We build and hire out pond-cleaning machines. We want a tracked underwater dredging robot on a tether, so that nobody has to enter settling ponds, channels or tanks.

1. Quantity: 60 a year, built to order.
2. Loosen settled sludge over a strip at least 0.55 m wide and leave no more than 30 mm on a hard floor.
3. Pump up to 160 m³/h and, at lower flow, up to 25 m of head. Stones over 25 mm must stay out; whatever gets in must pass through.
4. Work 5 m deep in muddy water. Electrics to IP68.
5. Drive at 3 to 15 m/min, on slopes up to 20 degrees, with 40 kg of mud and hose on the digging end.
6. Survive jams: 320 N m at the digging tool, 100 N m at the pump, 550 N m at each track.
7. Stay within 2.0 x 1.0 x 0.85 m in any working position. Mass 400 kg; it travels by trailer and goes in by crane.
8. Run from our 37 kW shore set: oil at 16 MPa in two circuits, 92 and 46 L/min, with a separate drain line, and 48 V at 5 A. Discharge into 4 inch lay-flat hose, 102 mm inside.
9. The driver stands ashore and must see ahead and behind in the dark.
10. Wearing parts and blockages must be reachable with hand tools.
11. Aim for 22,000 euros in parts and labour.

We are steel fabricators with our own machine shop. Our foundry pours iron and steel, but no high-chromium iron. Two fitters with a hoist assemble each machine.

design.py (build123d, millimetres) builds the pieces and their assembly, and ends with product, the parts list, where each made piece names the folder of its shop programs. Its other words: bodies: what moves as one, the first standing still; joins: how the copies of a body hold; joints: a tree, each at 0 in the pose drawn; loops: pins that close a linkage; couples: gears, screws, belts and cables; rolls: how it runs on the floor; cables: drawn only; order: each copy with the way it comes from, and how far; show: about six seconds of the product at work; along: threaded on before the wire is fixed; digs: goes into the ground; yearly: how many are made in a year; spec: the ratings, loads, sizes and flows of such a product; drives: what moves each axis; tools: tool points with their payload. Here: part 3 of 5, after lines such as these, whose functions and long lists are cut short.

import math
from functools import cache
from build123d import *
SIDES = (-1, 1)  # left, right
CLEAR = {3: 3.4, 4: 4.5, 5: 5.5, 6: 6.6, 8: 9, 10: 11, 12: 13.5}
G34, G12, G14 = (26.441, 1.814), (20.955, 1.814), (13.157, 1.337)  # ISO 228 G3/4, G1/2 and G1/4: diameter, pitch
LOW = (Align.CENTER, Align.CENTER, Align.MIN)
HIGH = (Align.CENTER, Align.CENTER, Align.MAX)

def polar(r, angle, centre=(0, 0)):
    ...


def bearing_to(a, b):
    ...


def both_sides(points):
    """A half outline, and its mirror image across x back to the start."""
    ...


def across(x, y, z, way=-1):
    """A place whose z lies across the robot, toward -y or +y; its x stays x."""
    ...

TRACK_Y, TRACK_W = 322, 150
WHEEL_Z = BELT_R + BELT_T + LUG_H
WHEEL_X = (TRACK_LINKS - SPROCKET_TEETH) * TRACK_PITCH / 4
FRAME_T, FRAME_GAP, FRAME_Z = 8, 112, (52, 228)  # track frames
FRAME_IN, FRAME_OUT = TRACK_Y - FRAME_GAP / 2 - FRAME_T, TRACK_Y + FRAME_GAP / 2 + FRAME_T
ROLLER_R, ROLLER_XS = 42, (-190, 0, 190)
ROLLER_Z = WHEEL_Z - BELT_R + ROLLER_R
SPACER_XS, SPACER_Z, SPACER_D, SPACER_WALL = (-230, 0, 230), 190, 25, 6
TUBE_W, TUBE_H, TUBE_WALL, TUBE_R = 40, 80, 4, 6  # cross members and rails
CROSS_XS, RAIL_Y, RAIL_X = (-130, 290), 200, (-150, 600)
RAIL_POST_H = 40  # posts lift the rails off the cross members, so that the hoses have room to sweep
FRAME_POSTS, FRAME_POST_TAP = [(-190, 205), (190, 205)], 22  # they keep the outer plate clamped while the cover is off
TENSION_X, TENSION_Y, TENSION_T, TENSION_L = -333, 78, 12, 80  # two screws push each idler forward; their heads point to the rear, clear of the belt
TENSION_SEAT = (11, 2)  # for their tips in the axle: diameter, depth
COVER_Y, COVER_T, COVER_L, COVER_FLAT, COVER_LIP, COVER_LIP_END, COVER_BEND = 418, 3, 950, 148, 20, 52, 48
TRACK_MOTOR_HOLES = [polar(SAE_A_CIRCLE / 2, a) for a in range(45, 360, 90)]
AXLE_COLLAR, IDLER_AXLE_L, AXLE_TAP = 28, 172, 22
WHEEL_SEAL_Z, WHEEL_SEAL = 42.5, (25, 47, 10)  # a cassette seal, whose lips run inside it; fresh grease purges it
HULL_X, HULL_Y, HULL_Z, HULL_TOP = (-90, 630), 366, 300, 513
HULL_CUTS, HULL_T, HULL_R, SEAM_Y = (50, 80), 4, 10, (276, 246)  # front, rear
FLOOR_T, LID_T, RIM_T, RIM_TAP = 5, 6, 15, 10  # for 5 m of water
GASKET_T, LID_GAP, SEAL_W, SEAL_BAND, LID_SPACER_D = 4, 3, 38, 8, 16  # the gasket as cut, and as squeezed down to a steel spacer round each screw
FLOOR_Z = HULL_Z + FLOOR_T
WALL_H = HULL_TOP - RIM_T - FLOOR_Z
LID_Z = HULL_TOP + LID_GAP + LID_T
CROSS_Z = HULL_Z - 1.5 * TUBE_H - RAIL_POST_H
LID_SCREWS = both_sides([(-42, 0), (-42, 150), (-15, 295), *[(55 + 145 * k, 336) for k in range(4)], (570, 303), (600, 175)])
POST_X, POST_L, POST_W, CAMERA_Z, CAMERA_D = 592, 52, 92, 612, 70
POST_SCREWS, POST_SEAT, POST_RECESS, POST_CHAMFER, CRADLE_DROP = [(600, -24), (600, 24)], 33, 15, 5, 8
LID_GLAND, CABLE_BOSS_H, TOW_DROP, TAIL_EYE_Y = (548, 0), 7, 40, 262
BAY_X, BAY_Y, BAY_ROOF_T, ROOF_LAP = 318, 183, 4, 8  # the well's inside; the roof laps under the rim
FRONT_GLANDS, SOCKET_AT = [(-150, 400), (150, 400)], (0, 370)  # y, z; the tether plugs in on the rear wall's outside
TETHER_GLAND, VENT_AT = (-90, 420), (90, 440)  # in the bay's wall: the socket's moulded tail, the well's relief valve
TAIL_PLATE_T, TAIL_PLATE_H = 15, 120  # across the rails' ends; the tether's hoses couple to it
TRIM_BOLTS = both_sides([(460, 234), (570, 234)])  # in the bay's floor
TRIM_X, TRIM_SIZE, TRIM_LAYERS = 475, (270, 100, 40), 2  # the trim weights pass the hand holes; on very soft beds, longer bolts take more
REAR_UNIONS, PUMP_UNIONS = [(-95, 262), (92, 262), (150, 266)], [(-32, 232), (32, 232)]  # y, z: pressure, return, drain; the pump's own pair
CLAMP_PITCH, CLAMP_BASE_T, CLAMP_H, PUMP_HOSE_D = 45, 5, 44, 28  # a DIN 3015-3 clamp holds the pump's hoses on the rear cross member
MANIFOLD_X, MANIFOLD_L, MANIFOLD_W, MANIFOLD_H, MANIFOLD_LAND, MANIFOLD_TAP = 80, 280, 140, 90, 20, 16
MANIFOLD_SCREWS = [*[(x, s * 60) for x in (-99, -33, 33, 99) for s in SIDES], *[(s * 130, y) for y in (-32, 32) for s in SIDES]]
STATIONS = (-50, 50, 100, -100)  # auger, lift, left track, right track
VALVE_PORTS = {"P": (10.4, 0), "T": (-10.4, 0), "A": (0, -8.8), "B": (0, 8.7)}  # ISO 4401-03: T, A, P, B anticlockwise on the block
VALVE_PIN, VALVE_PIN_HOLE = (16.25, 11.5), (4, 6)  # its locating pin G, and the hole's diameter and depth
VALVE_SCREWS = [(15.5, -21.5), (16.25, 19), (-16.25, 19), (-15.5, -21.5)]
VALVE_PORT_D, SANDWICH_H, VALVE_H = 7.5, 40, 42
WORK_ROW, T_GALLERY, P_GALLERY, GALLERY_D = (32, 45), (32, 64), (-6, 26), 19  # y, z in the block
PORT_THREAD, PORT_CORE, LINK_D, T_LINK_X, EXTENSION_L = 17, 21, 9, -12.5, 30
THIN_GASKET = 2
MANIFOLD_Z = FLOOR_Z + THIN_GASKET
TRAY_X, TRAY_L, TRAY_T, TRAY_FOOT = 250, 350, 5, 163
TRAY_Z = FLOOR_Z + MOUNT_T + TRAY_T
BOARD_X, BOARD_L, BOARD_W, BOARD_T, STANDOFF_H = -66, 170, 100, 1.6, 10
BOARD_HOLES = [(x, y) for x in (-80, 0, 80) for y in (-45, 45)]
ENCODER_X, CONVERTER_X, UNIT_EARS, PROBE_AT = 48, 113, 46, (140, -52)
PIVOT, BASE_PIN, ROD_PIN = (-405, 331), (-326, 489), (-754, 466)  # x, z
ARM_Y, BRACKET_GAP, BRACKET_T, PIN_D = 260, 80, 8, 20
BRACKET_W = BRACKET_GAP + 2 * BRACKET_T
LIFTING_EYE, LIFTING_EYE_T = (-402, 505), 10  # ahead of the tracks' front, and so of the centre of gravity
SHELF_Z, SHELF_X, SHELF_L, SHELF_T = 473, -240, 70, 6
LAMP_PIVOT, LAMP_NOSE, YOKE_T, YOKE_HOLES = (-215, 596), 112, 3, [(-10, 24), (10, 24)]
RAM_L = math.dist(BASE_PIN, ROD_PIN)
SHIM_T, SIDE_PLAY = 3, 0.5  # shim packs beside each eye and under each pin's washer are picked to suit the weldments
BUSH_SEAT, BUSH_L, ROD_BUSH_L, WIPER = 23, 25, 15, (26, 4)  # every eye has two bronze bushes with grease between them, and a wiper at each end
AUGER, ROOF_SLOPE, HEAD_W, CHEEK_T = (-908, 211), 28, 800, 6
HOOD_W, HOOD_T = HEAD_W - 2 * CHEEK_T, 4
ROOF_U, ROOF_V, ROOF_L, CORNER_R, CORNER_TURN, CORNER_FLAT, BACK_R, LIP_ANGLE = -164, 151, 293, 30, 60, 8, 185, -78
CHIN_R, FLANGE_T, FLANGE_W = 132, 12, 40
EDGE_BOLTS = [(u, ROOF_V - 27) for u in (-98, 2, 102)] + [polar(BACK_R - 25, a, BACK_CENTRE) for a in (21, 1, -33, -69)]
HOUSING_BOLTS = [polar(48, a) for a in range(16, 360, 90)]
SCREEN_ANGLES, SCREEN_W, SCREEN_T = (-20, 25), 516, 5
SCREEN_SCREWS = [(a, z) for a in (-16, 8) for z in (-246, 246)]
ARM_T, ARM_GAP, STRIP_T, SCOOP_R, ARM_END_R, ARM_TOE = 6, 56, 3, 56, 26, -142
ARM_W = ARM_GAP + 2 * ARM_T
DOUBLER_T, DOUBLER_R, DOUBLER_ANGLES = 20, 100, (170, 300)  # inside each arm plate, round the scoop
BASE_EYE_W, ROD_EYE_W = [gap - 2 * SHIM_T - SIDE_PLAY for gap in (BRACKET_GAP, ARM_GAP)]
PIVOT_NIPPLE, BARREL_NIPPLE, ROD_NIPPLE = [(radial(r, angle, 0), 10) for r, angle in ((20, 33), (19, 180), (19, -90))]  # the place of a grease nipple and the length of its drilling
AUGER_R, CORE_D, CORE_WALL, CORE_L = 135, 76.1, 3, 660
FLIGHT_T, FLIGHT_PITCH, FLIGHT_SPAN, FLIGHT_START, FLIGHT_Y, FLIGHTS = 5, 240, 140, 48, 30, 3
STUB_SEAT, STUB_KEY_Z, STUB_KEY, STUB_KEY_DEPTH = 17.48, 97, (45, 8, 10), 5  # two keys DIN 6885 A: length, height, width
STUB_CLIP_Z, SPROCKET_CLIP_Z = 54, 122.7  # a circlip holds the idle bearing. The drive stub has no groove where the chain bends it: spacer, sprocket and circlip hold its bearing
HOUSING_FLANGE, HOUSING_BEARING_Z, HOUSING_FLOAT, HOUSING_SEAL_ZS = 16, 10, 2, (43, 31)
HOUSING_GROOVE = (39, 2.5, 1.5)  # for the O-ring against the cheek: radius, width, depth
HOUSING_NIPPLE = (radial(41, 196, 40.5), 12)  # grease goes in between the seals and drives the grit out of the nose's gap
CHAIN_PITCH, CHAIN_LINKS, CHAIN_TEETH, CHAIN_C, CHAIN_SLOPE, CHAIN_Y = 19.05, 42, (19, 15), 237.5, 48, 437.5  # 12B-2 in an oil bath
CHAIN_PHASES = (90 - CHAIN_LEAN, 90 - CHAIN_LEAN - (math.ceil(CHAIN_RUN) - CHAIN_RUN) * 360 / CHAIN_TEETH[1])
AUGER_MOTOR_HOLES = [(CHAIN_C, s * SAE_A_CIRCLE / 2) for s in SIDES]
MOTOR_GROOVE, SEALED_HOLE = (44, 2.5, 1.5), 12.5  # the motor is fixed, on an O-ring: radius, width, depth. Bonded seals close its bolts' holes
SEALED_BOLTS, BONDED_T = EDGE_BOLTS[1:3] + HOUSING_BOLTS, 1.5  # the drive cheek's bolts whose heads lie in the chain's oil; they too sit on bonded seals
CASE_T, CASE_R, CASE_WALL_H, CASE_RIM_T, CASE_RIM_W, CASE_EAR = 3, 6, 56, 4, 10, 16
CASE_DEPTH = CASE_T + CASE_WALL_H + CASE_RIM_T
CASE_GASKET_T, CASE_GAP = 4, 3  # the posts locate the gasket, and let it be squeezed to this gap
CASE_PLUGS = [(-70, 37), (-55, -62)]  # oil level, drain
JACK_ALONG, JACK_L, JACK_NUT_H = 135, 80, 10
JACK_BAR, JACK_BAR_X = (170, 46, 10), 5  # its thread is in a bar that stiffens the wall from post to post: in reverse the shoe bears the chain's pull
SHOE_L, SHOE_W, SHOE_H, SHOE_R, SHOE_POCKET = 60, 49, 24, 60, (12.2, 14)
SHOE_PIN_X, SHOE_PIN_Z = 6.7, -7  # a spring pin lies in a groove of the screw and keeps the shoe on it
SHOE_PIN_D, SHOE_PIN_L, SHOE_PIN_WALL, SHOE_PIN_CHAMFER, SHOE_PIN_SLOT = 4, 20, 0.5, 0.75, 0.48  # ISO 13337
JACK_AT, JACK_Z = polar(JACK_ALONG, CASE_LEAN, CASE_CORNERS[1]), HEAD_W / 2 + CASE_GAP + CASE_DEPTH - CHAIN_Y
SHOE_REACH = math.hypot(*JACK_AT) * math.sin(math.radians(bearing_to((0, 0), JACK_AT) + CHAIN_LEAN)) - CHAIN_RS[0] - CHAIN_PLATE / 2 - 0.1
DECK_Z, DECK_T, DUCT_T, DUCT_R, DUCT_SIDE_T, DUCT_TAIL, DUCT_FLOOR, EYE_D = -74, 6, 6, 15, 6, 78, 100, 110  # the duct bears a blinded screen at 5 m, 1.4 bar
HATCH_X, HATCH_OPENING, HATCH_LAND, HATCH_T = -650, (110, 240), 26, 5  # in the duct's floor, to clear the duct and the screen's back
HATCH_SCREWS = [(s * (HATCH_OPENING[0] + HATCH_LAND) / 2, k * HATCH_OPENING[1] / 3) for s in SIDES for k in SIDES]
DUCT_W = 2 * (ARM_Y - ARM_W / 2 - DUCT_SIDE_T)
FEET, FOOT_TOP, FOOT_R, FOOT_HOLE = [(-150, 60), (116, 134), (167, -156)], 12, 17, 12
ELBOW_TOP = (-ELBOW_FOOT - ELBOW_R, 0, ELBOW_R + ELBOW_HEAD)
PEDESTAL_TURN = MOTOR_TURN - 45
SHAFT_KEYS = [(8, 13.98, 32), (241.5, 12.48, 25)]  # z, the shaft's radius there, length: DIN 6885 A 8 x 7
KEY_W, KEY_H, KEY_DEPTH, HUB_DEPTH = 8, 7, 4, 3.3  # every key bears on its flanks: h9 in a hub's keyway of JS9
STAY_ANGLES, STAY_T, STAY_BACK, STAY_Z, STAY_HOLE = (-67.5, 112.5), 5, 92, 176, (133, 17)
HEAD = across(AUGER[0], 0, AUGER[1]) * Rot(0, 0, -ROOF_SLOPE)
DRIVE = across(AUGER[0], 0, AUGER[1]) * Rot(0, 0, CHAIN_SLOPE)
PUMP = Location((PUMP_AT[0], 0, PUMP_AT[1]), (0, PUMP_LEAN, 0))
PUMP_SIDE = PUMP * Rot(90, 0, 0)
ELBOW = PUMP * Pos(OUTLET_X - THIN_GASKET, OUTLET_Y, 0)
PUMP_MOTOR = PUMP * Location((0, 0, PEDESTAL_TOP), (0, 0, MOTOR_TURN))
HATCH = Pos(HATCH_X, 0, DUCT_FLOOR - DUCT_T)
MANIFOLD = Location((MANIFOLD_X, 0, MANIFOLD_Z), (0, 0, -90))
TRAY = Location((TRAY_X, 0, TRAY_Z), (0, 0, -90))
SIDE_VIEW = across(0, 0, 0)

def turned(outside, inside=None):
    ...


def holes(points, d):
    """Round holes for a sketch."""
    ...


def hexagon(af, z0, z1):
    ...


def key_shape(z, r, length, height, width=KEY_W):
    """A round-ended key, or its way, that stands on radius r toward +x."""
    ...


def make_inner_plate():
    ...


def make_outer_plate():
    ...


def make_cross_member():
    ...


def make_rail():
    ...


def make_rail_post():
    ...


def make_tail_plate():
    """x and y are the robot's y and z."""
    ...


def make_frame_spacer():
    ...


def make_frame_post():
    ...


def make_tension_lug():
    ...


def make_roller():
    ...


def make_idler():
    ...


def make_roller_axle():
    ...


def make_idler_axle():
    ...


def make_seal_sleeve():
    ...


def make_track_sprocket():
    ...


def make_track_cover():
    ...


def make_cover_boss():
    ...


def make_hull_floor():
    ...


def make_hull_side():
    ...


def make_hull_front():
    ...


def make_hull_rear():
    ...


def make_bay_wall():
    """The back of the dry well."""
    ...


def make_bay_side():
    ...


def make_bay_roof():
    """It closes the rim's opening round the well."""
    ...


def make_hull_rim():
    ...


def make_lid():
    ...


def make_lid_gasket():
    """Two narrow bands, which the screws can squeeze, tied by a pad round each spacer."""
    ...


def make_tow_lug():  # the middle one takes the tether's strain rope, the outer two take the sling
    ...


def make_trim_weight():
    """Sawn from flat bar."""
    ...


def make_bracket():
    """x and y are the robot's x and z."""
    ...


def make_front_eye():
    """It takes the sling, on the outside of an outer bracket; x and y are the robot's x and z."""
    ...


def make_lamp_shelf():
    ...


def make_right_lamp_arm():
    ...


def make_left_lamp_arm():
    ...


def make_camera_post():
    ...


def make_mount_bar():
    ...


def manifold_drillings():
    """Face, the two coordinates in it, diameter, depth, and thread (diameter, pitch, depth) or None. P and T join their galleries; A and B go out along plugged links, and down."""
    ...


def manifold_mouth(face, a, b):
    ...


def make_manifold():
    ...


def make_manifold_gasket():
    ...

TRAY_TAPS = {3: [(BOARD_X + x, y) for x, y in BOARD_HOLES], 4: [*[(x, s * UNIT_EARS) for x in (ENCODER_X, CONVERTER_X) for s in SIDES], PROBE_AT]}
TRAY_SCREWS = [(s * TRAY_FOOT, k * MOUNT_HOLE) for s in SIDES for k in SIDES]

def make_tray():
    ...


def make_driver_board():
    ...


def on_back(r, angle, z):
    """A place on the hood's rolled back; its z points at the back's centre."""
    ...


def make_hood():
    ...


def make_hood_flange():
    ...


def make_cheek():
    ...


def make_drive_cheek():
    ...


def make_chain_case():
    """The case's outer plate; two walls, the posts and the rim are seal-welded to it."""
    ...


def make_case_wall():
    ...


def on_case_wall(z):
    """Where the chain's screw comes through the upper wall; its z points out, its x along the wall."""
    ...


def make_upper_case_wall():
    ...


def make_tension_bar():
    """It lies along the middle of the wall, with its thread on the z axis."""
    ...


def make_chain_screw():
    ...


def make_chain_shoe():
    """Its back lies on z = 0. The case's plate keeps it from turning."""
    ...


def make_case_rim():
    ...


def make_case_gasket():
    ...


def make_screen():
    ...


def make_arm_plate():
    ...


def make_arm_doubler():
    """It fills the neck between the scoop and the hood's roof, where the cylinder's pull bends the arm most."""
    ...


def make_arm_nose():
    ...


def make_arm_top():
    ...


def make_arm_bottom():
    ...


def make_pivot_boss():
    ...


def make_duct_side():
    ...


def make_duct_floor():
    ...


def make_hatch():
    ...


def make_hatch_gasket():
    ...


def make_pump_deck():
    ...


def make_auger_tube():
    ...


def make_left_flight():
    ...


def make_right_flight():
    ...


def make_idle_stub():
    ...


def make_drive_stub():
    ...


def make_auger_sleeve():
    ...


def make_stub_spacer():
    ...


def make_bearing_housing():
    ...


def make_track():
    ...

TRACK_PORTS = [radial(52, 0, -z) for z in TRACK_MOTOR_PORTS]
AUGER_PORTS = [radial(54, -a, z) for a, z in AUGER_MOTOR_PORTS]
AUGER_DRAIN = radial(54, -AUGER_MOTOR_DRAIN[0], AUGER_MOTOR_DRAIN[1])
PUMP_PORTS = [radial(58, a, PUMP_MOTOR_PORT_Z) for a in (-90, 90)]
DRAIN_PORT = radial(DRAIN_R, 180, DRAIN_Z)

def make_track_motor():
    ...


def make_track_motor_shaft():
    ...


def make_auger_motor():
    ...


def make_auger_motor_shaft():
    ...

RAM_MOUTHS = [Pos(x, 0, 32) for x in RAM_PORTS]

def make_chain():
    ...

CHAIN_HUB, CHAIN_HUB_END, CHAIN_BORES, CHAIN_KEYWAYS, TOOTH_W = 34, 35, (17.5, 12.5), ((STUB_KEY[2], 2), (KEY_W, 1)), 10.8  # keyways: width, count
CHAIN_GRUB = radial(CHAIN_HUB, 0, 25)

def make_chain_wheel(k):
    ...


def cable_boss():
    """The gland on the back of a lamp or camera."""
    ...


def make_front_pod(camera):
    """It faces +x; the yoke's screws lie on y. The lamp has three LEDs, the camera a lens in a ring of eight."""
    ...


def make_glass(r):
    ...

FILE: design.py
def make_camera():
    """It looks along +x; the post's screws lie on y."""
    with BuildPart() as camera:
        with Locations(Rot(0, 90, 0)):
            add(turned([(32, -24), (CAMERA_D / 2, -21), (CAMERA_D / 2, 70), (34, 71), (CAMERA_D / 2, 72), (CAMERA_D / 2, 88), (52, 90), (53, 92), (53, 96), (52, 97), (53, 98), (53, 102), (51, 104)]))  # seams at the head and its bezel
            add(turned([(10, 80), (26, 98), (30, 98), (30, 104)]), mode=Mode.SUBTRACT)
            with Locations((0, 0, 92)), PolarLocations(21, 8):
                Sphere(3.5)  # its ring of LEDs
        with Locations(Location((-24, 0, -22), (0, -90, 0))):
            add(cable_boss())
        with Locations(across(0, 0, 0)):
            Cylinder(7, CAMERA_D + 1)
        with Locations(*[across(0, s * (CAMERA_D + 1) / 2, 0, s) for s in SIDES]):
            Hole(3, 12)
    return camera.part


def valve_block(height):
    with BuildPart() as block:
        Box(46, 76, height, align=LOW)
        with Locations(*VALVE_SCREWS):
            Hole(2.7)
        with Locations(VALVE_PIN):
            Cylinder(1.5, 3, align=HIGH)
    return block.part


def make_sandwich_valve():
    with BuildPart() as valve:
        add(valve_block(SANDWICH_H))
        with Locations(*VALVE_PORTS.values()):
            Hole(VALVE_PORT_D / 2)
        with Locations((*VALVE_PIN, SANDWICH_H)):
            Hole(VALVE_PIN_HOLE[0] / 2, VALVE_PIN_HOLE[1])
        with Locations(*[across(0, s * 38, SANDWICH_H / 2, s) for s in SIDES]):
            add(hexagon(22, 0, 16))  # its two cartridges
    return valve.part


def make_proportional_valve():
    with BuildPart() as valve:
        add(valve_block(VALVE_H))
        with Locations(*VALVE_PORTS.values()):
            Hole(VALVE_PORT_D / 2, 20)
        with Locations(*[across(0, s * 38, 22, s) for s in SIDES]):
            add(turned([(21, 0), (21, 50), (13, 50), (13, 64)]))  # coils
        with Locations((0, 0, VALVE_H)):
            Box(44, 26, 20, align=LOW)  # terminal box
    return valve.part


def make_eared_box(length, height):
    with BuildPart() as unit:
        with BuildSketch():
            RectangleRounded(length, 74, 4)
        extrude(amount=height)
        with BuildSketch():
            SlotCenterToCenter(2 * UNIT_EARS, 14, rotation=90)
            add(holes([(0, s * UNIT_EARS) for s in SIDES], CLEAR[4]), mode=Mode.SUBTRACT)
        extrude(amount=3)
    return unit.part


def make_leak_probe():
    """A float on a stem, hung over the tray's edge."""
    with BuildPart() as probe:
        with BuildSketch():
            with Locations((11, 0)):
                SlotCenterToCenter(22, 14)
        extrude(amount=3)
        Hole(CLEAR[4] / 2)
        with Locations((22, 0)):
            add(turned([(4, -16), (4, -15), (9, -15), (9, -4), (3, -4), (3, 1), (5, 1), (5, 12)]))
    return probe.part


FITTING_L, SMALL_FITTING_L, UNION_OUT, UNION_IN = 40, 32, 26, 36


def make_hose_end(thread, af, length, bore):
    with BuildPart() as fitting:
        add(turned([(thread[0] / 2, -0.52 * af), (thread[0] / 2, 0), (0.46 * af, 0), (0.46 * af, length - 2), (0.4 * af, length)]))
        add([hexagon(af, 0, 7), hexagon(af, 9, 19)])
        Hole(bore / 2)
    return fitting.part


PUMP_ELBOW, DRAIN_ELBOW = (G34, 32, 11, 78, 30, 74), (G14, 19, 5.5, 24, 12, 62)  # thread, hexagon, tube radius, reach, bend, drop
PORT_ELBOW, RAM_ELBOW, LIFT_TEE = (G12, 27, 7.5, 45, 20, 66), (G14, 19, 5.5, 32, 12, 54), (G12, 27, 5.5, 45, 12, 54)
SWIVEL_L, SWIVEL_THREAD, TWIN_PITCH, CORNER_LEG = 60, 12, 26, Location((38, 0, -24), (0, 90, 0))


def crimped(r):
    """The ferrule on a tube of this radius; the hose leaves at z = 0."""
    return turned([(r + 1, -38), (1.55 * r, -33), (1.55 * r, 0)])


def make_hose_elbow(thread, af, r, reach, bend, drop):
    """Screwed in along z, it turns toward +x and ends in a crimped ferrule."""
    with BuildPart() as fitting:
        with BuildLine(Plane.XZ) as path:
            FilletPolyline((0, 0), (0, reach), (drop - 1, reach), radius=bend)
        with BuildSketch():
            Circle(r)
        sweep(path=path.line)
        Cylinder(thread[0] / 2, 0.52 * af, align=HIGH)
        add([hexagon(af, 0, 9), hexagon(af, 13, 30)] if reach > 40 else [hexagon(af, 0, 9)])
        with Locations(Location((drop, 0, reach), (0, 90, 0))):
            add(crimped(r))
    return fitting.part


def twin_tails(r, length):
    """A cross block about z = 0, with two ferrules side by side that end at this length."""
    with BuildPart() as tails:
        with BuildSketch():
            SlotCenterToCenter(TWIN_PITCH, 3 * r, rotation=90)
        extrude(amount=9, both=True)
        with Locations(*[(0, s * TWIN_PITCH / 2, length) for s in SIDES]):
            Cylinder(r, length, align=HIGH)
            add(crimped(r))
    return tails.part

def make_lift_tee(thread, af, r, reach, bend, drop):
    with BuildPart() as fitting:
        add(turned([(thread[0] / 2, -0.52 * af), (thread[0] / 2, 0), (r + 2, 0), (r + 2, reach)]))
        add([hexagon(af, 0, 9), hexagon(af, 13, 30)])
        with Locations(Location((0, 0, reach), (0, 90, 0))):
            add(twin_tails(r, drop))
    return fitting.part


def make_port_extension():
    with BuildPart() as extension:
        add(hexagon(27, 0, EXTENSION_L))
        Cylinder(G12[0] / 2, 14, align=HIGH)
        Hole(6)
        with Locations((0, 0, EXTENSION_L)):
            Hole(G12[0] / 2, PORT_THREAD)
    return extension.part


def swivel_nut(d, af):
    """It screws down onto a union's cone, from +z."""
    with BuildPart() as nut:
        add(hexagon(af, 0, 20))
        Hole(d / 2, SWIVEL_THREAD)
    return nut.part


def make_swivel_end(d, af, r):
    with BuildPart() as fitting:
        add(swivel_nut(d, af))
        with Locations((0, 0, SWIVEL_L)):
            Cylinder(r, SWIVEL_L - 16, align=HIGH)
            add(crimped(r))
        Hole(r - 2)
    return fitting.part


def make_drain_branch():
    with BuildPart() as fitting:
        add(swivel_nut(22, 27))
        with Locations((0, 0, 28)):
            add(twin_tails(DRAIN_ELBOW[2], DRAIN_ELBOW[5]))
    return fitting.part


def make_bulkhead_elbow():
    """It hangs under z = 0, and its side leg points to +x."""
    with BuildPart() as elbow:
        add([turned([(15, -39), (17, -38), (17, -5), (15, -5), (15, UNION_IN)]), hexagon(36, -7, 0)])
        with Locations(CORNER_LEG * Rot(0, 0, 30)):
            add(turned([(13, -38), (13, -20), (15, -20), (15, 0)]))
            Cylinder(8, 38, align=HIGH, mode=Mode.SUBTRACT)
        with Locations((0, 0, -34)):
            Cylinder(9.5, 2 * UNION_IN, align=LOW, mode=Mode.SUBTRACT)
    return elbow.part


def make_union(d=22, af=30, bore=12):
    with BuildPart() as union:
        add([turned([(d / 2, -UNION_IN), (d / 2, UNION_OUT)]), hexagon(af, 0, 9)])
        Hole(bore / 2)
    return union.part


def make_vent_valve():
    with BuildPart() as valve:
        add(turned([(11, -18), (11, 9), (13, 9), (13, 20), (11, 22)]))
        add(hexagon(30, 0, 9))
        with Locations((0, 0, -18)):
            Cylinder(7, 30, align=LOW, mode=Mode.SUBTRACT)
    return valve.part


def make_clamp_base():
    with BuildPart() as base:
        Box(30, 80, CLAMP_BASE_T, align=LOW)
        Cylinder(6, CLAMP_BASE_T + 6, align=LOW)
        Hole(4)
    return base.part


def make_hose_clamp():
    """Both halves and their cover plate."""
    with BuildPart() as clamp:
        Box(30, 80, CLAMP_H, align=LOW)
        Hole(CLEAR[8] / 2)
        Hole(6.2, 7)
        with Locations(*[Location((0, s * CLAMP_PITCH / 2, CLAMP_H / 2), (0, 90, 0)) for s in SIDES]):
            Hole(PUMP_HOSE_D / 2)
    return clamp.part


def make_grease_nipple(d=6):
    with BuildPart() as nipple:
        Cylinder(d / 2, 5, align=HIGH)
        add(hexagon(d + 1, 0, 3))
        add(turned([(0.8, 1), (2.6, 3)]), mode=Mode.SUBTRACT)
    return nipple.part


def make_grease_bolt():
    with BuildPart() as bolt:
        add(make_screw(*SCREWS["Axle bolt"]))
        Hole(1.5)
        with Locations((0, 0, HEX_HEADS[10][1])):
            Hole(3, 6)
    return bolt.part


SOCKET_TAIL = 55


def make_tether_socket():
    with BuildPart() as socket:
        add(turned([(6, -SOCKET_TAIL), (9, -36), (9, -18), (11, -18), (11, 9), (14, 9), (14, 34)]))
        add(hexagon(30, 0, 9))
        with Locations((0, 0, 34)), PolarLocations(7, 8):
            Hole(1.2, 12)
    return socket.part


def make_gland(d=12, high=22):
    with BuildPart() as gland:
        add(turned([(d / 2, -8), (d / 2, 5.5), (0.67 * d, 5.5), (0.67 * d, high - 6), (d / 2, high)]))
        add(hexagon(d + 3, 0, 3.5))
        Hole(d / 2 - 3)
    return gland.part


def make_plug(d, length, collar, high, key):
    with BuildPart() as plug:
        Cylinder(d / 2, length, align=HIGH)
        if collar:
            Cylinder(collar / 2, high, align=LOW)
        add(hexagon(key, high - 4, high), mode=Mode.SUBTRACT)
    return plug.part


def make_shoe_pin():
    with BuildPart() as pin:
        with Locations((0, 0, -SHOE_PIN_L / 2)):
            Cylinder(SHOE_PIN_D / 2, SHOE_PIN_L)
            chamfer(pin.edges().filter_by(GeomType.CIRCLE), SHOE_PIN_CHAMFER, 0.5 * SHOE_PIN_WALL)
            Cylinder(SHOE_PIN_D / 2 - SHOE_PIN_WALL, SHOE_PIN_L, mode=Mode.SUBTRACT)
        with Locations((0, -SHOE_PIN_D / 2, -SHOE_PIN_L / 2)):
            Box(SHOE_PIN_SLOT, SHOE_PIN_D, SHOE_PIN_L, mode=Mode.SUBTRACT)
    return pin.part


def make_ring(bore, outside, width):
    with BuildPart() as ring:
        Cylinder(outside / 2, width, align=LOW)
        Hole(bore / 2)
    return ring.part


def bearing_rings(bore, outside, width):
    """The inner and the outer ring; the balls and seals go with the outer."""
    r, land, mid = bore / 2 + 0.16 * (outside - bore), outside / 2 - 0.16 * (outside - bore), width / 2

    def race(x, low, high):
        return [(x, low), (x, mid - 3), (x - 1.5, mid - 1.5), (x - 1.5, mid + 1.5), (x, mid + 3), (x, high)]

    def corners(x, c):
        return [(x + c, 0), (x, abs(c)), (x, width - abs(c)), (x + c, width)]

    return (turned(race(r, 0, width), corners(bore / 2, 0.8)),
            turned(corners(outside / 2, -0.8), [(land, 0), (land, 0.3), *race(r + 0.03, 0.3, width - 0.3), (land, width - 0.3), (land, width)]))


def make_lip_seal(shaft, bore, w=7):
    r, rim = shaft / 2, bore / 2 + 0.1  # the rubber rim is oversize
    return turned([(r + 1.5, 0), (rim - 0.5, 0), (rim, 0.7), (rim, w), (rim - 2, w), (rim - 2, 2), (r + 2.4, 2), (r + 2.4, w - 0.4)], [(r, 0.5), (r + 1.4, 2), (r, 5), (r + 1.6, w - 0.4)])


def cassette_rings(shaft, bore, w):
    """The sleeve and flinger that grip the shaft, and the case with the lips; both have rubber seats."""
    r, rim = shaft / 2 - 0.1, bore / 2 + 0.1
    return (turned([(r + 1.6, 0), (r + 1.6, w - 1.5), (rim - 2.5, w - 1.5), (rim - 2.5, w)], [(r, 0), (r, w)]),
            turned([(rim - 0.5, 0), (rim, 0.7), (rim, w)], [(r + 1.63, 0), (r + 1.63, w - 1.53), (rim - 2, w - 1.53), (rim - 2, w)]))


def make_o_ring(bore, cord):
    with BuildPart() as ring:
        Torus((bore + cord) / 2, cord / 2)
    return ring.part


def make_shaft_circlip(groove, t, back, lug, wide, hole, gap):
    """DIN 471. The ring thins from its back toward the lugs."""
    r, eye = groove / 2, (gap + wide) / 2
    with BuildPart() as clip:
        with BuildSketch() as flat:
            with Locations((0, 0.2 * back)):
                Circle(r + 0.8 * back)
            with Locations(*[(s * eye, -0.6 * r) for s in SIDES]):
                Rectangle(wide, r + lug, align=(Align.CENTER, Align.MAX))
            Circle(r + lug, mode=Mode.INTERSECT)
            Circle(r, mode=Mode.SUBTRACT)
            Rectangle(gap, r + 2 * lug, align=(Align.CENTER, Align.MAX), mode=Mode.SUBTRACT)
            fillet(flat.vertices(), 0.15 * back)
            add(holes([(s * eye, -math.sqrt((r + lug - hole) ** 2 - eye**2)) for s in SIDES], hole), mode=Mode.SUBTRACT)
        extrude(amount=t)
    return clip.part


def make_bore_circlip(groove, t, back, lug, hole, gap):
    """DIN 472."""
    r = groove / 2
    reach = r - lug + hole
    turn = math.degrees(math.asin((gap / 2 + hole) / reach))
    with BuildPart() as clip:
        with BuildSketch() as flat:
            Circle(r + back)
            with Locations((0, -0.2 * back)):
                Circle(r - 0.8 * back, mode=Mode.SUBTRACT)
            with Locations(*[Rot(0, 0, s * turn) * Pos(-s * gap / 4, -r) for s in SIDES]):
                Rectangle(2 * hole + gap / 2, 2 * lug)
            Circle(r, mode=Mode.INTERSECT)
            Rectangle(gap, 2 * r, align=(Align.CENTER, Align.MAX), mode=Mode.SUBTRACT)
            fillet(flat.vertices(), 0.2 * back)
            add(holes([polar(reach, s * turn - 90) for s in SIDES], hole), mode=Mode.SUBTRACT)
        extrude(amount=t)
    return clip.part


def make_nut(d, af, height, collar=0):
    with BuildPart() as nut:
        add(hexagon(af, 0, height))
        if collar:
            add(turned([(0.47 * af, height), (0.4 * af, height + collar)]))
        Hole(d / 2)
    return nut.part


def make_standoff():
    with BuildPart() as standoff:
        add(hexagon(5.5, 0, STANDOFF_H))
        Cylinder(1.5, 6, align=HIGH)
        with Locations((0, 0, STANDOFF_H)):
            Hole(1.5, 6)
    return standoff.part


HEX_HEADS = {8: (13, 5.3), 10: (16, 6.4), 12: (18, 7.5)}  # across flats, height
CAP_HEADS = {4: (7, 3), 5: (8.5, 4), 6: (10, 5), 8: (13, 6), 10: (16, 8)}  # diameter, key
BUTTON_HEADS = {3: (5.7, 1.65, 2), 6: (10.5, 3.3, 4), 8: (14, 4.4, 5), 10: (17.5, 5.5, 6)}  # diameter, height, key


@cache
def make_screw(standard, d, length):
    with BuildPart() as screw:
        add(turned([(d / 2 - 0.1 * d, -length), (d / 2, 0.1 * d - length), (d / 2, 0)]))
        if standard == "ISO4017":
            add(hexagon(HEX_HEADS[d][0], 0, HEX_HEADS[d][1]))
        elif standard == "DIN6921":
            add([turned([(13, 0), (13, 1.8), (9, 3.6)]), hexagon(16, 0, 11.5)])
        elif standard == "ISO4762":
            Cylinder(CAP_HEADS[d][0] / 2, d, align=LOW)
            add(hexagon(CAP_HEADS[d][1], 0.45 * d, d), mode=Mode.SUBTRACT)
        elif standard == "ISO10642":
            add(turned([(d / 2, -0.62 * d), (1.12 * d, 0)]))
            add(hexagon(d * 2 / 3, -0.4 * d, 0), mode=Mode.SUBTRACT)
        elif standard == "ISO7380":
            head, high, key = BUTTON_HEADS[d]
            add(turned([(head / 2, 0), (head / 2, 0.15 * high), (0.45 * head, 0.4 * high), (0.34 * head, 0.75 * high), (0.24 * head, high)]))
            add(hexagon(key, 0.35 * high, high), mode=Mode.SUBTRACT)
        else:
            add(hexagon(d / 2, -d / 2, 0), mode=Mode.SUBTRACT)
    return screw.part


SCREWS = {
    "Track motor bolt": ("ISO4017", 12, 25), "Sprocket bolt": ("ISO4017", 12, 25), "Axle bolt": ("ISO4017", 10, 25), "Tension screw": ("ISO4017", 10, TENSION_L),
    "Frame bolt": ("ISO4017", 12, 150), "Lid screw": ("ISO7380", 8, 16), "Post screw": ("ISO4762", 8, 50), "Camera screw": ("ISO7380", 6, 20),
    "Arm screw": ("ISO4762", 6, 10), "Lamp screw": ("ISO7380", 6, 12), "Manifold screw": ("ISO4017", 8, 20), "Valve screw": ("ISO4762", 5, 90),
    "Hose clamp bolt": ("ISO4017", 8, 45), "Tray screw": ("ISO7380", 8, 16), "Board screw": ("ISO7380", 3, 6), "Unit screw": ("ISO4762", 4, 8), "Cheek bolt": ("DIN6921", 12, 20),
    "Case screw": ("ISO7380", 10, 20), "Screen screw": ("ISO7380", 6, 16), "Hatch screw": ("ISO4017", 8, 20), "Auger motor bolt": ("ISO4017", 12, 40), "Chain grub screw": ("ISO4026", 8, 12),
    "Foot screw": ("ISO4762", 10, 100), "Casing screw": ("ISO4762", 8, 35), "Elbow screw": ("ISO4762", 10, 25), "Clamp bolt": ("ISO4017", 10, 25),
    "Pump motor screw": ("ISO4762", 10, 30), "Coupling grub screw": ("ISO4026", 6, 6), "Post bolt": ("ISO4017", 10, 25), "Sealed bolt": ("ISO4017", 12, 20),
    "Wear plate screw": ("ISO10642", 6, 12), "Stay screw": ("ISO4762", 8, 40), "Trim bolt": ("ISO4017", 12, 110),
}

# ================================================================ places
FLIP = Rot(180, 0, 0)
WHEELS = [(s, x, z) for s in SIDES for x, z in [*[(x, ROLLER_Z) for x in ROLLER_XS], (-WHEEL_X, WHEEL_Z)]]  # three rollers and the idler of each side
HUB_ENDS = [across(x, s * TRACK_Y, z, way) for s, x, z in WHEELS for way in SIDES]
INNER_BOLTS, OUTER_BOLTS = [[across(x, s * y, ROLLER_Z, s * out) for s in SIDES for x in ROLLER_XS] for y, out in ((FRAME_IN, -1), (FRAME_OUT, 1))]
IDLERS = [across(-WHEEL_X, s * TRACK_Y, WHEEL_Z, s) for s in SIDES]
TRACK_MOTORS = [across(WHEEL_X, s * FRAME_IN, WHEEL_Z, s) * Rot(0, 0, -90 * s) for s in SIDES]  # ports up
SPROCKETS = [across(WHEEL_X, s * TRACK_Y, WHEEL_Z, s) * Rot(0, 0, 90 + 90 * s) for s in SIDES]
TENSIONERS = [Location(Plane((TENSION_X, s * TRACK_Y + way * TENSION_Y, WHEEL_Z), x_dir=(0, 0, -way), z_dir=(1, 0, 0))) for s in SIDES for way in SIDES]
RAM_SLOPE = bearing_to(BASE_PIN, ROD_PIN)
RAMS = [across(BASE_PIN[0], s * ARM_Y, BASE_PIN[1], -s) * Rot(0, 0, s * RAM_SLOPE) for s in SIDES]
RODS = [ram * Location((RAM_L, 0, 0), (90 - 90 * s, 0, 0)) for s, ram in zip(SIDES, RAMS)]
RAM_ELBOWS = [ram * mouth * Rot(0, 0, 180 - 45 * s) for s, ram in zip(SIDES, RAMS) for mouth in RAM_MOUTHS]
PIVOTS = [across(PIVOT[0], s * ARM_Y, PIVOT[1]) for s in SIDES]
EYE_FACES = [across(x, s * ARM_Y + way * width / 2, z, way) for (x, z), width in ((PIVOT, BASE_EYE_W), (BASE_PIN, BASE_EYE_W), (ROD_PIN, ROD_EYE_W)) for s in SIDES for way in SIDES]
BRACKET_PINS = [across(x, s * (ARM_Y + BRACKET_W / 2), z, s) for x, z in (PIVOT, BASE_PIN) for s in SIDES]
ROD_PINS = [across(ROD_PIN[0], s * (ARM_Y + ARM_W / 2), ROD_PIN[1], s) for s in SIDES]
PIN_ENDS = [place * Pos(0, 0, -width) for places, width in ((BRACKET_PINS, BRACKET_W), (ROD_PINS, ARM_W)) for place in places]
EYE_SIDES = [across(x, s * ARM_Y + way * (gap / 2 - SHIM_T), z, way) for (x, z), gap in ((PIVOT, BRACKET_GAP), (BASE_PIN, BRACKET_GAP), (ROD_PIN, ARM_GAP)) for s in SIDES for way in SIDES]
CHEEKS = [HEAD * Pos(0, 0, -s * (HEAD_W - CHEEK_T) / 2) for s in SIDES]
HOUSINGS = [HEAD * Pos(0, 0, HOOD_W / 2) * FLIP * Rot(0, 0, -2 * bearing_to((0, 0), HOUSING_BOLTS[0])), HEAD * Pos(0, 0, -HOOD_W / 2)]
CHAIN = DRIVE * Pos(0, 0, -CHAIN_Y)
CHAIN_WHEELS = [CHAIN * Location((x, 0, 0), (0, 0, phase)) for x, phase in zip((0, CHAIN_C), CHAIN_PHASES)]
DRIVE_END = CHAIN_WHEELS[0] * Pos(0, 0, CHAIN_Y - CORE_L / 2) * FLIP
AUGER_MOTOR_AT = DRIVE * Pos(CHAIN_C, 0, -HOOD_W / 2) * FLIP
MOTOR_SEALS, CHEEK_SEALS = [[place * Pos(*p, -HEAD_W / 2 - BONDED_T) for p in points] for place, points in ((DRIVE, AUGER_MOTOR_HOLES), (HEAD, SEALED_BOLTS))]
CASE = DRIVE * Pos(0, 0, -HEAD_W / 2 - CASE_GAP - CASE_DEPTH)
JACK = CASE * on_case_wall(JACK_Z)
SHOE = JACK * Pos(0, 0, SHOE_H - SHOE_REACH)
FLIGHT_TURNS = [FLIGHT_SPAN * (k + 0.5) for k in range(FLIGHTS)]
FLIGHT_PLACES = {s: [across(AUGER[0], s * (FLIGHT_Y + FLIGHT_PITCH * a / 360), AUGER[1]) * Rot(0, 0, FLIGHT_START + a) for a in FLIGHT_TURNS] for s in SIDES}
SHELVES = [Pos(SHELF_X, s * ARM_Y, SHELF_Z) for s in SIDES]
LAMPS = [Location((LAMP_PIVOT[0], s * ARM_Y, LAMP_PIVOT[1]), (0, 0, 180)) for s in SIDES]
CAMERA = Pos(POST_X, 0, CAMERA_Z)
VALVES = [MANIFOLD * Pos(x, 0, MANIFOLD_H) for x in STATIONS]
TRACK_ELBOWS = [Location((motor * port).position, (0, 0, 180)) for motor in TRACK_MOTORS for port in TRACK_PORTS]
AUGER_ENDS, AUGER_DRAIN_END = [AUGER_MOTOR_AT * p for p in AUGER_PORTS], AUGER_MOTOR_AT * AUGER_DRAIN
PUMP_ELBOWS = [PUMP_MOTOR * p for p in PUMP_PORTS]
DRAIN = PUMP_MOTOR * DRAIN_PORT * Rot(0, 0, -62)
STAYS = [PUMP * Rot(0, 0, a) for a in STAY_ANGLES]
CORNERS = [stay * Location((*STAY_HOLE, STAY_Z), (0, 0, splay - a)) for stay, a, splay in zip(STAYS, STAY_ANGLES, (22, 9))]
BOARD = TRAY * Pos(BOARD_X, 0, STANDOFF_H)
TAIL = ELBOW * Pos(*ELBOW_TOP)
PEDESTAL = PUMP * Rot(0, 0, PEDESTAL_TURN)
HOSE_CLAMP = Pos(CROSS_XS[1], 0, CROSS_Z + TUBE_H / 2)
NIPPLES = [*[p * Pos(0, 0, HEX_HEADS[10][1]) for p in INNER_BOLTS], *[p * seat for places, (seat, _) in ((HOUSINGS, HOUSING_NIPPLE), (PIVOTS, PIVOT_NIPPLE), (RAMS, BARREL_NIPPLE), (RODS, ROD_NIPPLE)) for p in places]]


def under_manifold(x, y, heading, low=False):
    """A fitting that points this way in plan. A low one hangs on an extension, and passes under its neighbour."""
    return Location((MANIFOLD * Pos(x, y, -EXTENSION_L * low)).position, (0, 0, heading)) * FLIP


# The upper and the lower fitting of the auger, the lift, the left and the right track; then return and pressure
PORT_PAIRS = [(under_manifold(x, s * WORK_ROW[0], upper), under_manifold(x, -s * WORK_ROW[0], lower, low=True))
              for x, s, upper, lower in zip(STATIONS, (-1, -1, 1, 1), (165, 180, -20, 20), (160, 180, -4, 4))]
PORT_PAIRS.append((under_manifold(0, T_GALLERY[0], 12), under_manifold(0, P_GALLERY[0], -10, low=True)))
AUGER_FEEDS, LIFT_FEEDS, LEFT_FEEDS, RIGHT_FEEDS, MAIN_FEEDS = PORT_PAIRS


def on_wall(x, y, z):
    """A place on the wet face of the front wall, the bay's wall, the rear wall or the tail plate."""
    return Location((x, y, z), (0, math.copysign(90, x), 0))


UNIONS, PUMP_COUPLINGS = [[on_wall(RAIL_X[1] + TAIL_PLATE_T, *p) for p in points] for points in (REAR_UNIONS, PUMP_UNIONS)]
SWIVELS, PUMP_SWIVELS = [[p * Pos(0, 0, SWIVEL_THREAD - UNION_IN) * FLIP for p in places] for places in (UNIONS, PUMP_COUPLINGS)]
CORNER_TOPS, CORNER_SIDES = [[p * leg * Pos(0, 0, -SWIVEL_THREAD) for p in CORNERS] for leg in (Pos(0, 0, UNION_IN), CORNER_LEG)]
SOCKET, VENT, BAY_GLAND = on_wall(HULL_X[1], *SOCKET_AT), on_wall(BAY_X + HULL_T, *VENT_AT), on_wall(BAY_X + HULL_T, *TETHER_GLAND)
GLANDS = [on_wall(HULL_X[0], *p) for p in FRONT_GLANDS] + [Pos(*LID_GLAND, LID_Z)]


def copies(piece, places):
    return [place * piece for place in places]


def screws(name, places):
    return copies(make_screw(*SCREWS[name]), places)


def spots(place, points, z=0):
    return [place * Pos(x, y, z) for x, y in points]


def up(places, z):
    return [place * Pos(0, 0, z) for place in places]


def pairs(y, frame=SIDE_VIEW):
    """The places of a plate on the left and on the right."""
    return [frame * Pos(0, 0, -s * y) for s in SIDES]


if __name__ == "__main__":
    ball_6204, rings_35x72, ball_3207 = bearing_rings(20, 47, 14), bearing_rings(35, 72, 17), bearing_rings(35, 72, 27)
    cassette, sandwich, hull_side, stubs = cassette_rings(*WHEEL_SEAL), make_sandwich_valve(), make_hull_side(), HEAD * Pos(0, 0, CORE_L / 2)
    assembly = Compound(children=[
        *copies(make_cross_member(), [across(x, 0, CROSS_Z) for x in CROSS_XS]),  # Cross member
        *copies(make_rail(), [Location(Plane((sum(RAIL_X) / 2, s * RAIL_Y, HULL_Z - TUBE_H / 2), x_dir=(0, 1, 0), z_dir=(1, 0, 0))) for s in SIDES]),  # Rail
        *copies(make_rail_post(), [Pos(x, s * RAIL_Y, HULL_Z - TUBE_H - RAIL_POST_H / 2) for x in CROSS_XS for s in SIDES]),  # Rail post
        Location(Plane.YZ.offset(RAIL_X[1])) * make_tail_plate(),  # Tail plate-1
        *copies(make_inner_plate(), pairs(FRAME_IN + FRAME_T / 2)),  # Inner plate
        *copies(make_outer_plate(), pairs(FRAME_OUT - FRAME_T / 2)),  # Outer plate
        *copies(make_frame_spacer(), [across(x, s * TRACK_Y, SPACER_Z) for s in SIDES for x in SPACER_XS]),  # Frame spacer
        *copies(make_frame_post(), [across(x, s * (FRAME_IN + FRAME_T), z, s) for s in SIDES for x, z in FRAME_POSTS]),  # Frame post
        *screws("Post bolt", [across(x, s * FRAME_OUT, z, s) for s in SIDES for x, z in FRAME_POSTS]),  # Post bolt
        *copies(make_tension_lug(), up(TENSIONERS, -TENSION_T)),  # Tension lug
        *screws("Tension screw", up(TENSIONERS, 10 - TENSION_SEAT[1] - WHEEL_X + TENSION_L - TENSION_X)),  # Tension screw
        *copies(make_nut(10, 16, 8.4), TENSIONERS),  # Tension nut
        *copies(make_roller(), [across(x, s * TRACK_Y, ROLLER_Z, s) for s in SIDES for x in ROLLER_XS]),  # Roller
        *copies(make_roller_axle(), [across(x, s * TRACK_Y, ROLLER_Z, s) for s in SIDES for x in ROLLER_XS]),  # Roller axle
        *copies(make_idler(), IDLERS),  # Idler
        *copies(make_idler_axle(), IDLERS),  # Idler axle
        *copies(ball_6204[0], up(HUB_ENDS, AXLE_COLLAR)),  # Wheel bearing inner
        *copies(ball_6204[1], up(HUB_ENDS, AXLE_COLLAR)),  # Wheel bearing outer
        *copies(make_seal_sleeve(), up(HUB_ENDS, AXLE_COLLAR + 14)),  # Seal sleeve
        *copies(cassette[0], up(HUB_ENDS, WHEEL_SEAL_Z)),  # Wheel seal inner
        *copies(cassette[1], up(HUB_ENDS, WHEEL_SEAL_Z)),  # Wheel seal
        *copies(make_grease_nipple(), NIPPLES),  # Grease nipple
        *copies(make_grease_nipple(10), up(IDLERS, IDLER_AXLE_L / 2)),  # Idler nipple
        *copies(make_grease_bolt(), INNER_BOLTS),  # Grease bolt
        *screws("Axle bolt", OUTER_BOLTS),  # Axle bolt
        *copies(make_track_motor(), TRACK_MOTORS),  # Track motor
        *copies(make_track_motor_shaft(), up(SPROCKETS, FRAME_IN - TRACK_Y)),  # Track motor shaft
        *screws("Track motor bolt", [p for m in TRACK_MOTORS for p in spots(m, TRACK_MOTOR_HOLES, FRAME_T)]),  # Track motor bolt
        *copies(make_track_sprocket(), SPROCKETS),  # Track sprocket
        *copies(make_ring(13, 44, 4), up(SPROCKETS, 13)),  # Sprocket washer
        *screws("Sprocket bolt", up(SPROCKETS, 17)),  # Sprocket bolt
        *copies(make_track(), [across(0, s * TRACK_Y, WHEEL_Z) for s in SIDES]),  # Track
        *copies(make_track_cover(), [across(0, s * COVER_Y, WHEEL_Z, -s) for s in SIDES]),  # Track cover
        *copies(make_cover_boss(), [across(x, s * FRAME_OUT, SPACER_Z, s) for s in SIDES for x in SPACER_XS]),  # Cover boss
        *screws("Frame bolt", [across(x, s * FRAME_IN, SPACER_Z, -s) for s in SIDES for x in SPACER_XS]),  # Frame bolt
        Pos(0, 0, HULL_Z) * make_hull_floor(),  # Hull floor-1
        *copies(hull_side, [Location((0, 0, FLOOR_Z + WALL_H / 2), (turn, 0, 0)) for turn in (180, 0)]),  # Hull side
        Location(Plane.YZ.offset(HULL_X[0])) * make_hull_front(),  # Hull front-1
        Location(Plane.YZ.offset(HULL_X[1] - HULL_T)) * make_hull_rear(),  # Hull rear-1
        Location(Plane.YZ.offset(BAY_X)) * make_bay_wall(),  # Bay wall-1
        *copies(make_bay_side(), pairs(BAY_Y + HULL_T / 2, across(BAY_X, 0, FLOOR_Z))),  # Bay side
        Pos(0, 0, HULL_TOP - RIM_T - BAY_ROOF_T) * make_bay_roof(),  # Bay roof-1
        Pos(0, 0, HULL_TOP - RIM_T) * make_hull_rim(),  # Hull rim-1
        *copies(make_tow_lug(), [across(HULL_X[1], 0, HULL_TOP - TOW_DROP), *[across(HULL_X[1], s * TAIL_EYE_Y, HULL_TOP - RIM_T) for s in SIDES]]),  # Tow lug
        *copies(make_trim_weight(), [Pos(TRIM_X, s * TRIM_BOLTS[0][1], FLOOR_Z + k * TRIM_SIZE[2]) for s in SIDES for k in range(TRIM_LAYERS)]),  # Trim weight
        *screws("Trim bolt", [p * FLIP for p in spots(Pos(), TRIM_BOLTS, HULL_Z)]),  # Trim bolt
        *copies(make_nut(12, 18, 10.8, 3.6), spots(Pos(), TRIM_BOLTS, FLOOR_Z + TRIM_LAYERS * TRIM_SIZE[2])),  # Trim nut
        Pos(0, 0, HULL_TOP) * make_lid_gasket(),  # Lid gasket-1
        *copies(make_ring(8.4, LID_SPACER_D, LID_GAP), spots(Pos(), LID_SCREWS + POST_SCREWS, HULL_TOP)),  # Lid spacer
        Pos(0, 0, LID_Z - LID_T) * make_lid(),  # Lid-1
        *screws("Lid screw", spots(Pos(), LID_SCREWS, LID_Z)),  # Lid screw
        Pos(POST_X, 0, LID_Z) * make_camera_post(),  # Camera post-1
        *screws("Post screw", spots(Pos(), POST_SCREWS, LID_Z + POST_SEAT)),  # Post screw
        CAMERA * make_camera(),  # Camera-1
        CAMERA * Location((98, 0, 0), (0, 90, 0)) * make_glass(30),  # Camera glass-1
        *screws("Camera screw", [CAMERA * across(0, s * POST_W / 2, 0, s) for s in SIDES]),  # Camera screw
        *copies(make_bracket(), [*pairs(ARM_Y - (BRACKET_GAP + BRACKET_T) / 2), *pairs(ARM_Y + (BRACKET_GAP + BRACKET_T) / 2)]),  # Bracket
        *copies(make_front_eye(), pairs(ARM_Y + (BRACKET_W + LIFTING_EYE_T) / 2)),  # Front eye
        *copies(make_lamp_shelf(), SHELVES),  # Lamp shelf
        *copies(make_left_lamp_arm(), up(SHELVES, SHELF_T)),  # Left lamp arm
        *copies(make_right_lamp_arm(), up(SHELVES, SHELF_T)),  # Right lamp arm
        *screws("Arm screw", [p for shelf in SHELVES for p in spots(shelf, both_sides(YOKE_HOLES), SHELF_T + YOKE_T)]),  # Arm screw
        LAMPS[0] * make_front_pod(camera=False),  # Lamp-1
        LAMPS[0] * Location((LAMP_NOSE - 7, 0, 0), (0, 90, 0)) * make_glass(38),  # Lamp glass-1
        LAMPS[1] * make_front_pod(camera=True),  # Front camera-1
        LAMPS[1] * Location((LAMP_NOSE - 7, 0, 0), (0, 90, 0)) * make_glass(38),  # Front camera glass-1
        *screws("Lamp screw", [across(LAMP_PIVOT[0], s * ARM_Y + way * BRACKET_W / 2, LAMP_PIVOT[1], way) for s in SIDES for way in SIDES]),  # Lamp screw
        *copies(make_mount_bar(), [TRAY * Pos(s * TRAY_FOOT, 0, FLOOR_Z - TRAY_Z) for s in SIDES]),  # Mount bar
        MANIFOLD * Pos(0, 0, -THIN_GASKET) * make_manifold_gasket(),  # Manifold gasket-1
        MANIFOLD * make_manifold(),  # Manifold-1
        *screws("Manifold screw", [p * FLIP for p in spots(MANIFOLD, MANIFOLD_SCREWS, HULL_Z - MANIFOLD_Z)]),  # Manifold screw
        *copies(make_plug(G12[0], 14, 26, 4, 10), [MANIFOLD * manifold_mouth(face, *at) for face in ("-X", "+X") for at in (P_GALLERY, T_GALLERY)]),  # Gallery plug
        *copies(make_plug(10, 8, 14, 3, 5), [MANIFOLD * manifold_mouth(*row[:3]) for face in ("-Y", "+Y") for row in manifold_drillings() if row[0] == face]),  # Drilling plug
        VALVES[0] * sandwich,  # Relief valve-1
        *copies(sandwich, VALVES[1:]),  # Counterbalance valve
        *copies(make_proportional_valve(), up(VALVES, SANDWICH_H)),  # Proportional valve
        *screws("Valve screw", [p for v in VALVES for p in spots(v, VALVE_SCREWS, SANDWICH_H + VALVE_H)]),  # Valve screw
        *copies(make_port_extension(), up([lower for _, lower in PORT_PAIRS], -EXTENSION_L)),  # Port extension
        *copies(make_hose_elbow(*PORT_ELBOW), [*AUGER_FEEDS, *LEFT_FEEDS, *RIGHT_FEEDS, *MAIN_FEEDS, *TRACK_ELBOWS]),  # Port elbow
        *copies(make_lift_tee(*LIFT_TEE), LIFT_FEEDS),  # Lift tee
        *copies(make_hose_end(G12, 27, FITTING_L, 12), AUGER_ENDS),  # Hose end
        *copies(make_union(), UNIONS),  # Bulkhead union
        *copies(make_swivel_end(22, 27, PORT_ELBOW[2]), SWIVELS[:2]),  # Swivel end
        SWIVELS[2] * make_drain_branch(),  # Drain branch-1
        SOCKET * make_tether_socket(),  # Tether socket-1
        VENT * make_vent_valve(),  # Vent valve-1
        *copies(make_nut(22, 30, 8), up(UNIONS, -TAIL_PLATE_T - 8)),  # Bulkhead nut
        SOCKET * Pos(0, 0, -HULL_T - 8) * make_nut(22, 30, 8),  # Brass bulkhead nut-1
        VENT * Pos(0, 0, -HULL_T - 8) * make_nut(22, 30, 8),  # Stainless bulkhead nut-1
        *copies(make_union(30, 36, 19), PUMP_COUPLINGS),  # Pump union

        *copies(make_nut(30, 41, 8), [*up(PUMP_COUPLINGS, -TAIL_PLATE_T - 8), *up(CORNERS, STAY_T)]),  # Pump union nut
        *copies(make_swivel_end(30, 36, PUMP_ELBOW[2]), [*PUMP_SWIVELS, *CORNER_TOPS, *CORNER_SIDES]),  # Pump swivel end
        HOSE_CLAMP * make_clamp_base(),  # Clamp base-1
        HOSE_CLAMP * Pos(0, 0, CLAMP_BASE_T) * make_hose_clamp(),  # Hose clamp-1
        *screws("Hose clamp bolt", up([HOSE_CLAMP], CLAMP_BASE_T + CLAMP_H)),  # Hose clamp bolt
        BAY_GLAND * make_gland(16, 25),  # Tether gland-1
        BAY_GLAND * Pos(0, 0, -HULL_T - 2.8) * make_nut(16, 19, 2.8),  # Tether gland nut-1
        *copies(make_gland(), GLANDS),  # Cable gland
        *copies(make_nut(12, 15, 2.8), up(GLANDS[:2], -HULL_T - 2.8)),  # Gland nut
        TRAY * make_tray(),  # Tray-1
        *screws("Tray screw", spots(TRAY, TRAY_SCREWS)),  # Tray screw
        *copies(make_standoff(), spots(TRAY, TRAY_TAPS[3])),  # Standoff
        BOARD * make_driver_board(),  # Driver board-1
        *screws("Board screw", spots(BOARD, BOARD_HOLES, BOARD_T)),  # Board screw
        TRAY * Pos(CONVERTER_X, 0) * make_eared_box(74, 32),  # Converter-1
        TRAY * Pos(ENCODER_X, 0) * make_eared_box(50, 24),  # Video encoder-1
        TRAY * Location((*PROBE_AT, 0), (0, 0, -90)) * make_leak_probe(),  # Leak probe-1
        *screws("Unit screw", spots(TRAY, TRAY_TAPS[4], 3)),  # Unit screw
        HEAD * make_hood(),  # Hood-1
        *copies(make_hood_flange(), pairs((HOOD_W - FLANGE_T) / 2, HEAD)),  # Hood flange
        *copies(make_arm_plate(), [*pairs(ARM_Y - (ARM_GAP + ARM_T) / 2), *pairs(ARM_Y + (ARM_GAP + ARM_T) / 2)]),  # Arm plate
        *copies(make_arm_doubler(), [*pairs(ARM_Y - (ARM_GAP - DOUBLER_T) / 2), *pairs(ARM_Y + (ARM_GAP - DOUBLER_T) / 2)]),  # Arm doubler
        *copies(make_arm_nose(), pairs(ARM_Y)),  # Arm nose
        *copies(make_arm_top(), pairs(ARM_Y)),  # Arm top
        *copies(make_arm_bottom(), pairs(ARM_Y)),  # Arm bottom
        *copies(make_pivot_boss(), PIVOTS),  # Pivot boss
        *copies(make_ring(PIN_D, BUSH_SEAT + 0.05, BUSH_L), up(EYE_FACES[:8], -WIPER[1] - 0.5 - BUSH_L)),  # Pivot bush
        *copies(make_ring(PIN_D, BUSH_SEAT + 0.05, ROD_BUSH_L), up(EYE_FACES[8:], -WIPER[1] - 0.5 - ROD_BUSH_L)),  # Rod bush
        *copies(make_ring(PIN_D - 0.2, WIPER[0] + 0.1, WIPER[1]), up(EYE_FACES, -WIPER[1] - 0.2)),  # Pin wiper
        *copies(make_duct_side(), pairs((DUCT_W + DUCT_SIDE_T) / 2, PUMP_SIDE)),  # Duct side
        PUMP_SIDE * make_duct_floor(),  # Duct floor-1
        *copies(make_nut(8, 14, 6.5), spots(HATCH, HATCH_SCREWS, DUCT_T)),  # Hatch nut
        HATCH * make_hatch_gasket(),  # Hatch gasket-1
        HATCH * Pos(0, 0, -THIN_GASKET) * make_hatch(),  # Hatch-1
        *screws("Hatch screw", [p * FLIP for p in spots(HATCH, HATCH_SCREWS, -THIN_GASKET - HATCH_T)]),  # Hatch screw
        PUMP * make_pump_deck(),  # Pump deck-1
        *copies(make_nut(10, 17, 8), spots(PUMP, FEET, DECK_Z - DECK_T - 8)),  # Deck nut
        *copies(make_nut(6, 11, 5), [HEAD * on_back(BACK_R + 5, a, z) for a, z in SCREEN_SCREWS]),  # Screen nut
        HEAD * make_screen(),  # Screen-1
        *screws("Screen screw", [HEAD * on_back(BACK_R - HOOD_T - SCREEN_T, a, z) for a, z in SCREEN_SCREWS]),  # Screen screw
        CHEEKS[0] * make_cheek(),  # Cheek-1
        CHEEKS[1] * make_drive_cheek(),  # Drive cheek-1
        *screws("Cheek bolt", [HEAD * Location((u, v, -s * HEAD_W / 2), (90 + 90 * s, 0, 0)) for points in (EDGE_BOLTS, HOUSING_BOLTS) for s in SIDES for u, v in points if s < 0 or (u, v) not in SEALED_BOLTS]),  # Cheek bolt
        *screws("Sealed bolt", [p * FLIP for p in CHEEK_SEALS]),  # Sealed bolt
        *copies(make_bearing_housing(), HOUSINGS),  # Bearing housing
        *copies(make_o_ring(76, 2), up(HOUSINGS, HOUSING_GROOVE[2] / 2)),  # Housing O-ring
        *copies(rings_35x72[0], up(HOUSINGS, HOUSING_BEARING_Z)),  # Auger bearing inner
        *copies(rings_35x72[1], up(HOUSINGS, HOUSING_BEARING_Z)),  # Auger bearing outer
        *copies(make_ring(63, 71.8, HOUSING_FLOAT), [HOUSINGS[1] * Pos(0, 0, HOUSING_BEARING_Z + z) for z in (17, -HOUSING_FLOAT)]),  # Locating ring
        *copies(make_bore_circlip(75, 2.5, 6.4, 7.8, 3, 9.6), [*up(HOUSINGS, HOUSING_BEARING_Z - HOUSING_FLOAT - 2.5), PUMP * Pos(0, 0, 125)]),  # Bore circlip
        *copies(make_lip_seal(40, 62), [p * Pos(0, 0, z) for p in HOUSINGS for z in HOUSING_SEAL_ZS]),  # Auger seal
        HEAD * make_auger_tube(),  # Auger tube-1
        stubs * make_idle_stub(),  # Idle stub-1
        DRIVE_END * make_drive_stub(),  # Drive stub-1
        *copies(make_auger_sleeve(), [stubs, DRIVE_END]),  # Auger sleeve
        DRIVE_END * Pos(0, 0, STUB_CLIP_Z) * make_stub_spacer(),  # Stub spacer-1
        *copies(make_left_flight(), FLIGHT_PLACES[-1]),  # Left flight
        *copies(make_right_flight(), FLIGHT_PLACES[1]),  # Right flight
        *copies(key_shape(STUB_KEY_Z, STUB_SEAT - STUB_KEY_DEPTH, *STUB_KEY), [DRIVE_END * Rot(0, 0, a) for a in (0, 180)]),  # Auger key
        PUMP * Pos(SHAFT_KEYS[0][1] - KEY_DEPTH, 0, SHAFT_KEYS[0][0]) * key_shape(0, 0, SHAFT_KEYS[0][2], KEY_H),  # Key-1
        AUGER_MOTOR_AT * make_auger_motor(),  # Auger motor-1
        CHAIN_WHEELS[1] * Pos(0, 0, CHAIN_Y - HOOD_W / 2) * FLIP * make_auger_motor_shaft(),  # Auger motor shaft-1
        AUGER_MOTOR_AT * Pos(0, 0, -MOTOR_GROOVE[2] / 2) * make_o_ring(2 * MOTOR_GROOVE[0] - 2, 2),  # Auger motor O-ring-1
        *copies(make_ring(12.7, 18, BONDED_T), MOTOR_SEALS + CHEEK_SEALS),  # Bonded seal
        *screws("Auger motor bolt", [p * FLIP for p in MOTOR_SEALS]),  # Auger motor bolt
        *copies(make_nut(12, 18, 10.8, 3.6), spots(DRIVE, AUGER_MOTOR_HOLES, 14 - HOOD_W / 2)),  # Auger motor nut
        CHAIN_WHEELS[0] * make_chain_wheel(0),  # Auger sprocket-1
        CHAIN_WHEELS[1] * make_chain_wheel(1),  # Motor sprocket-1
        *screws("Chain grub screw", [p * CHAIN_GRUB * Pos(0, 0, r + KEY_H - KEY_DEPTH + 12 - CHAIN_HUB) for p, r in zip(CHAIN_WHEELS, CHAIN_BORES)]),  # Chain grub screw
        CHAIN * make_chain(),  # Chain-1
        CASE * make_chain_case(),  # Chain case-1
        CASE * Pos(0, 0, CASE_T + CASE_WALL_H / 2) * make_upper_case_wall(),  # Upper case wall-1
        CASE * Pos(0, 0, CASE_T + CASE_WALL_H / 2) * FLIP * make_case_wall(),  # Case wall-1
        JACK * Pos(0, 0, -CASE_T - JACK_BAR[2]) * make_tension_bar(),  # Tension bar-1
        JACK * make_nut(12, 19, JACK_NUT_H),  # Sealing nut-1
        SHOE * make_chain_screw(),  # Chain screw-1
        SHOE * make_chain_shoe(),  # Chain shoe-1
        SHOE * across(SHOE_PIN_X, -SHOE_PIN_L / 2, SHOE_PIN_Z) * Rot(0, 0, 90) * make_shoe_pin(),  # Shoe pin-1
        CASE * Pos(0, 0, CASE_DEPTH - CASE_RIM_T) * make_case_rim(),  # Case rim-1
        CASE * Pos(0, 0, CASE_DEPTH + CASE_GAP - CASE_GASKET_T) * make_case_gasket(),  # Case gasket-1
        *copies(make_nut(10, 17, 8), spots(CASE, CASE_PLUGS, CASE_T)),  # Case nut
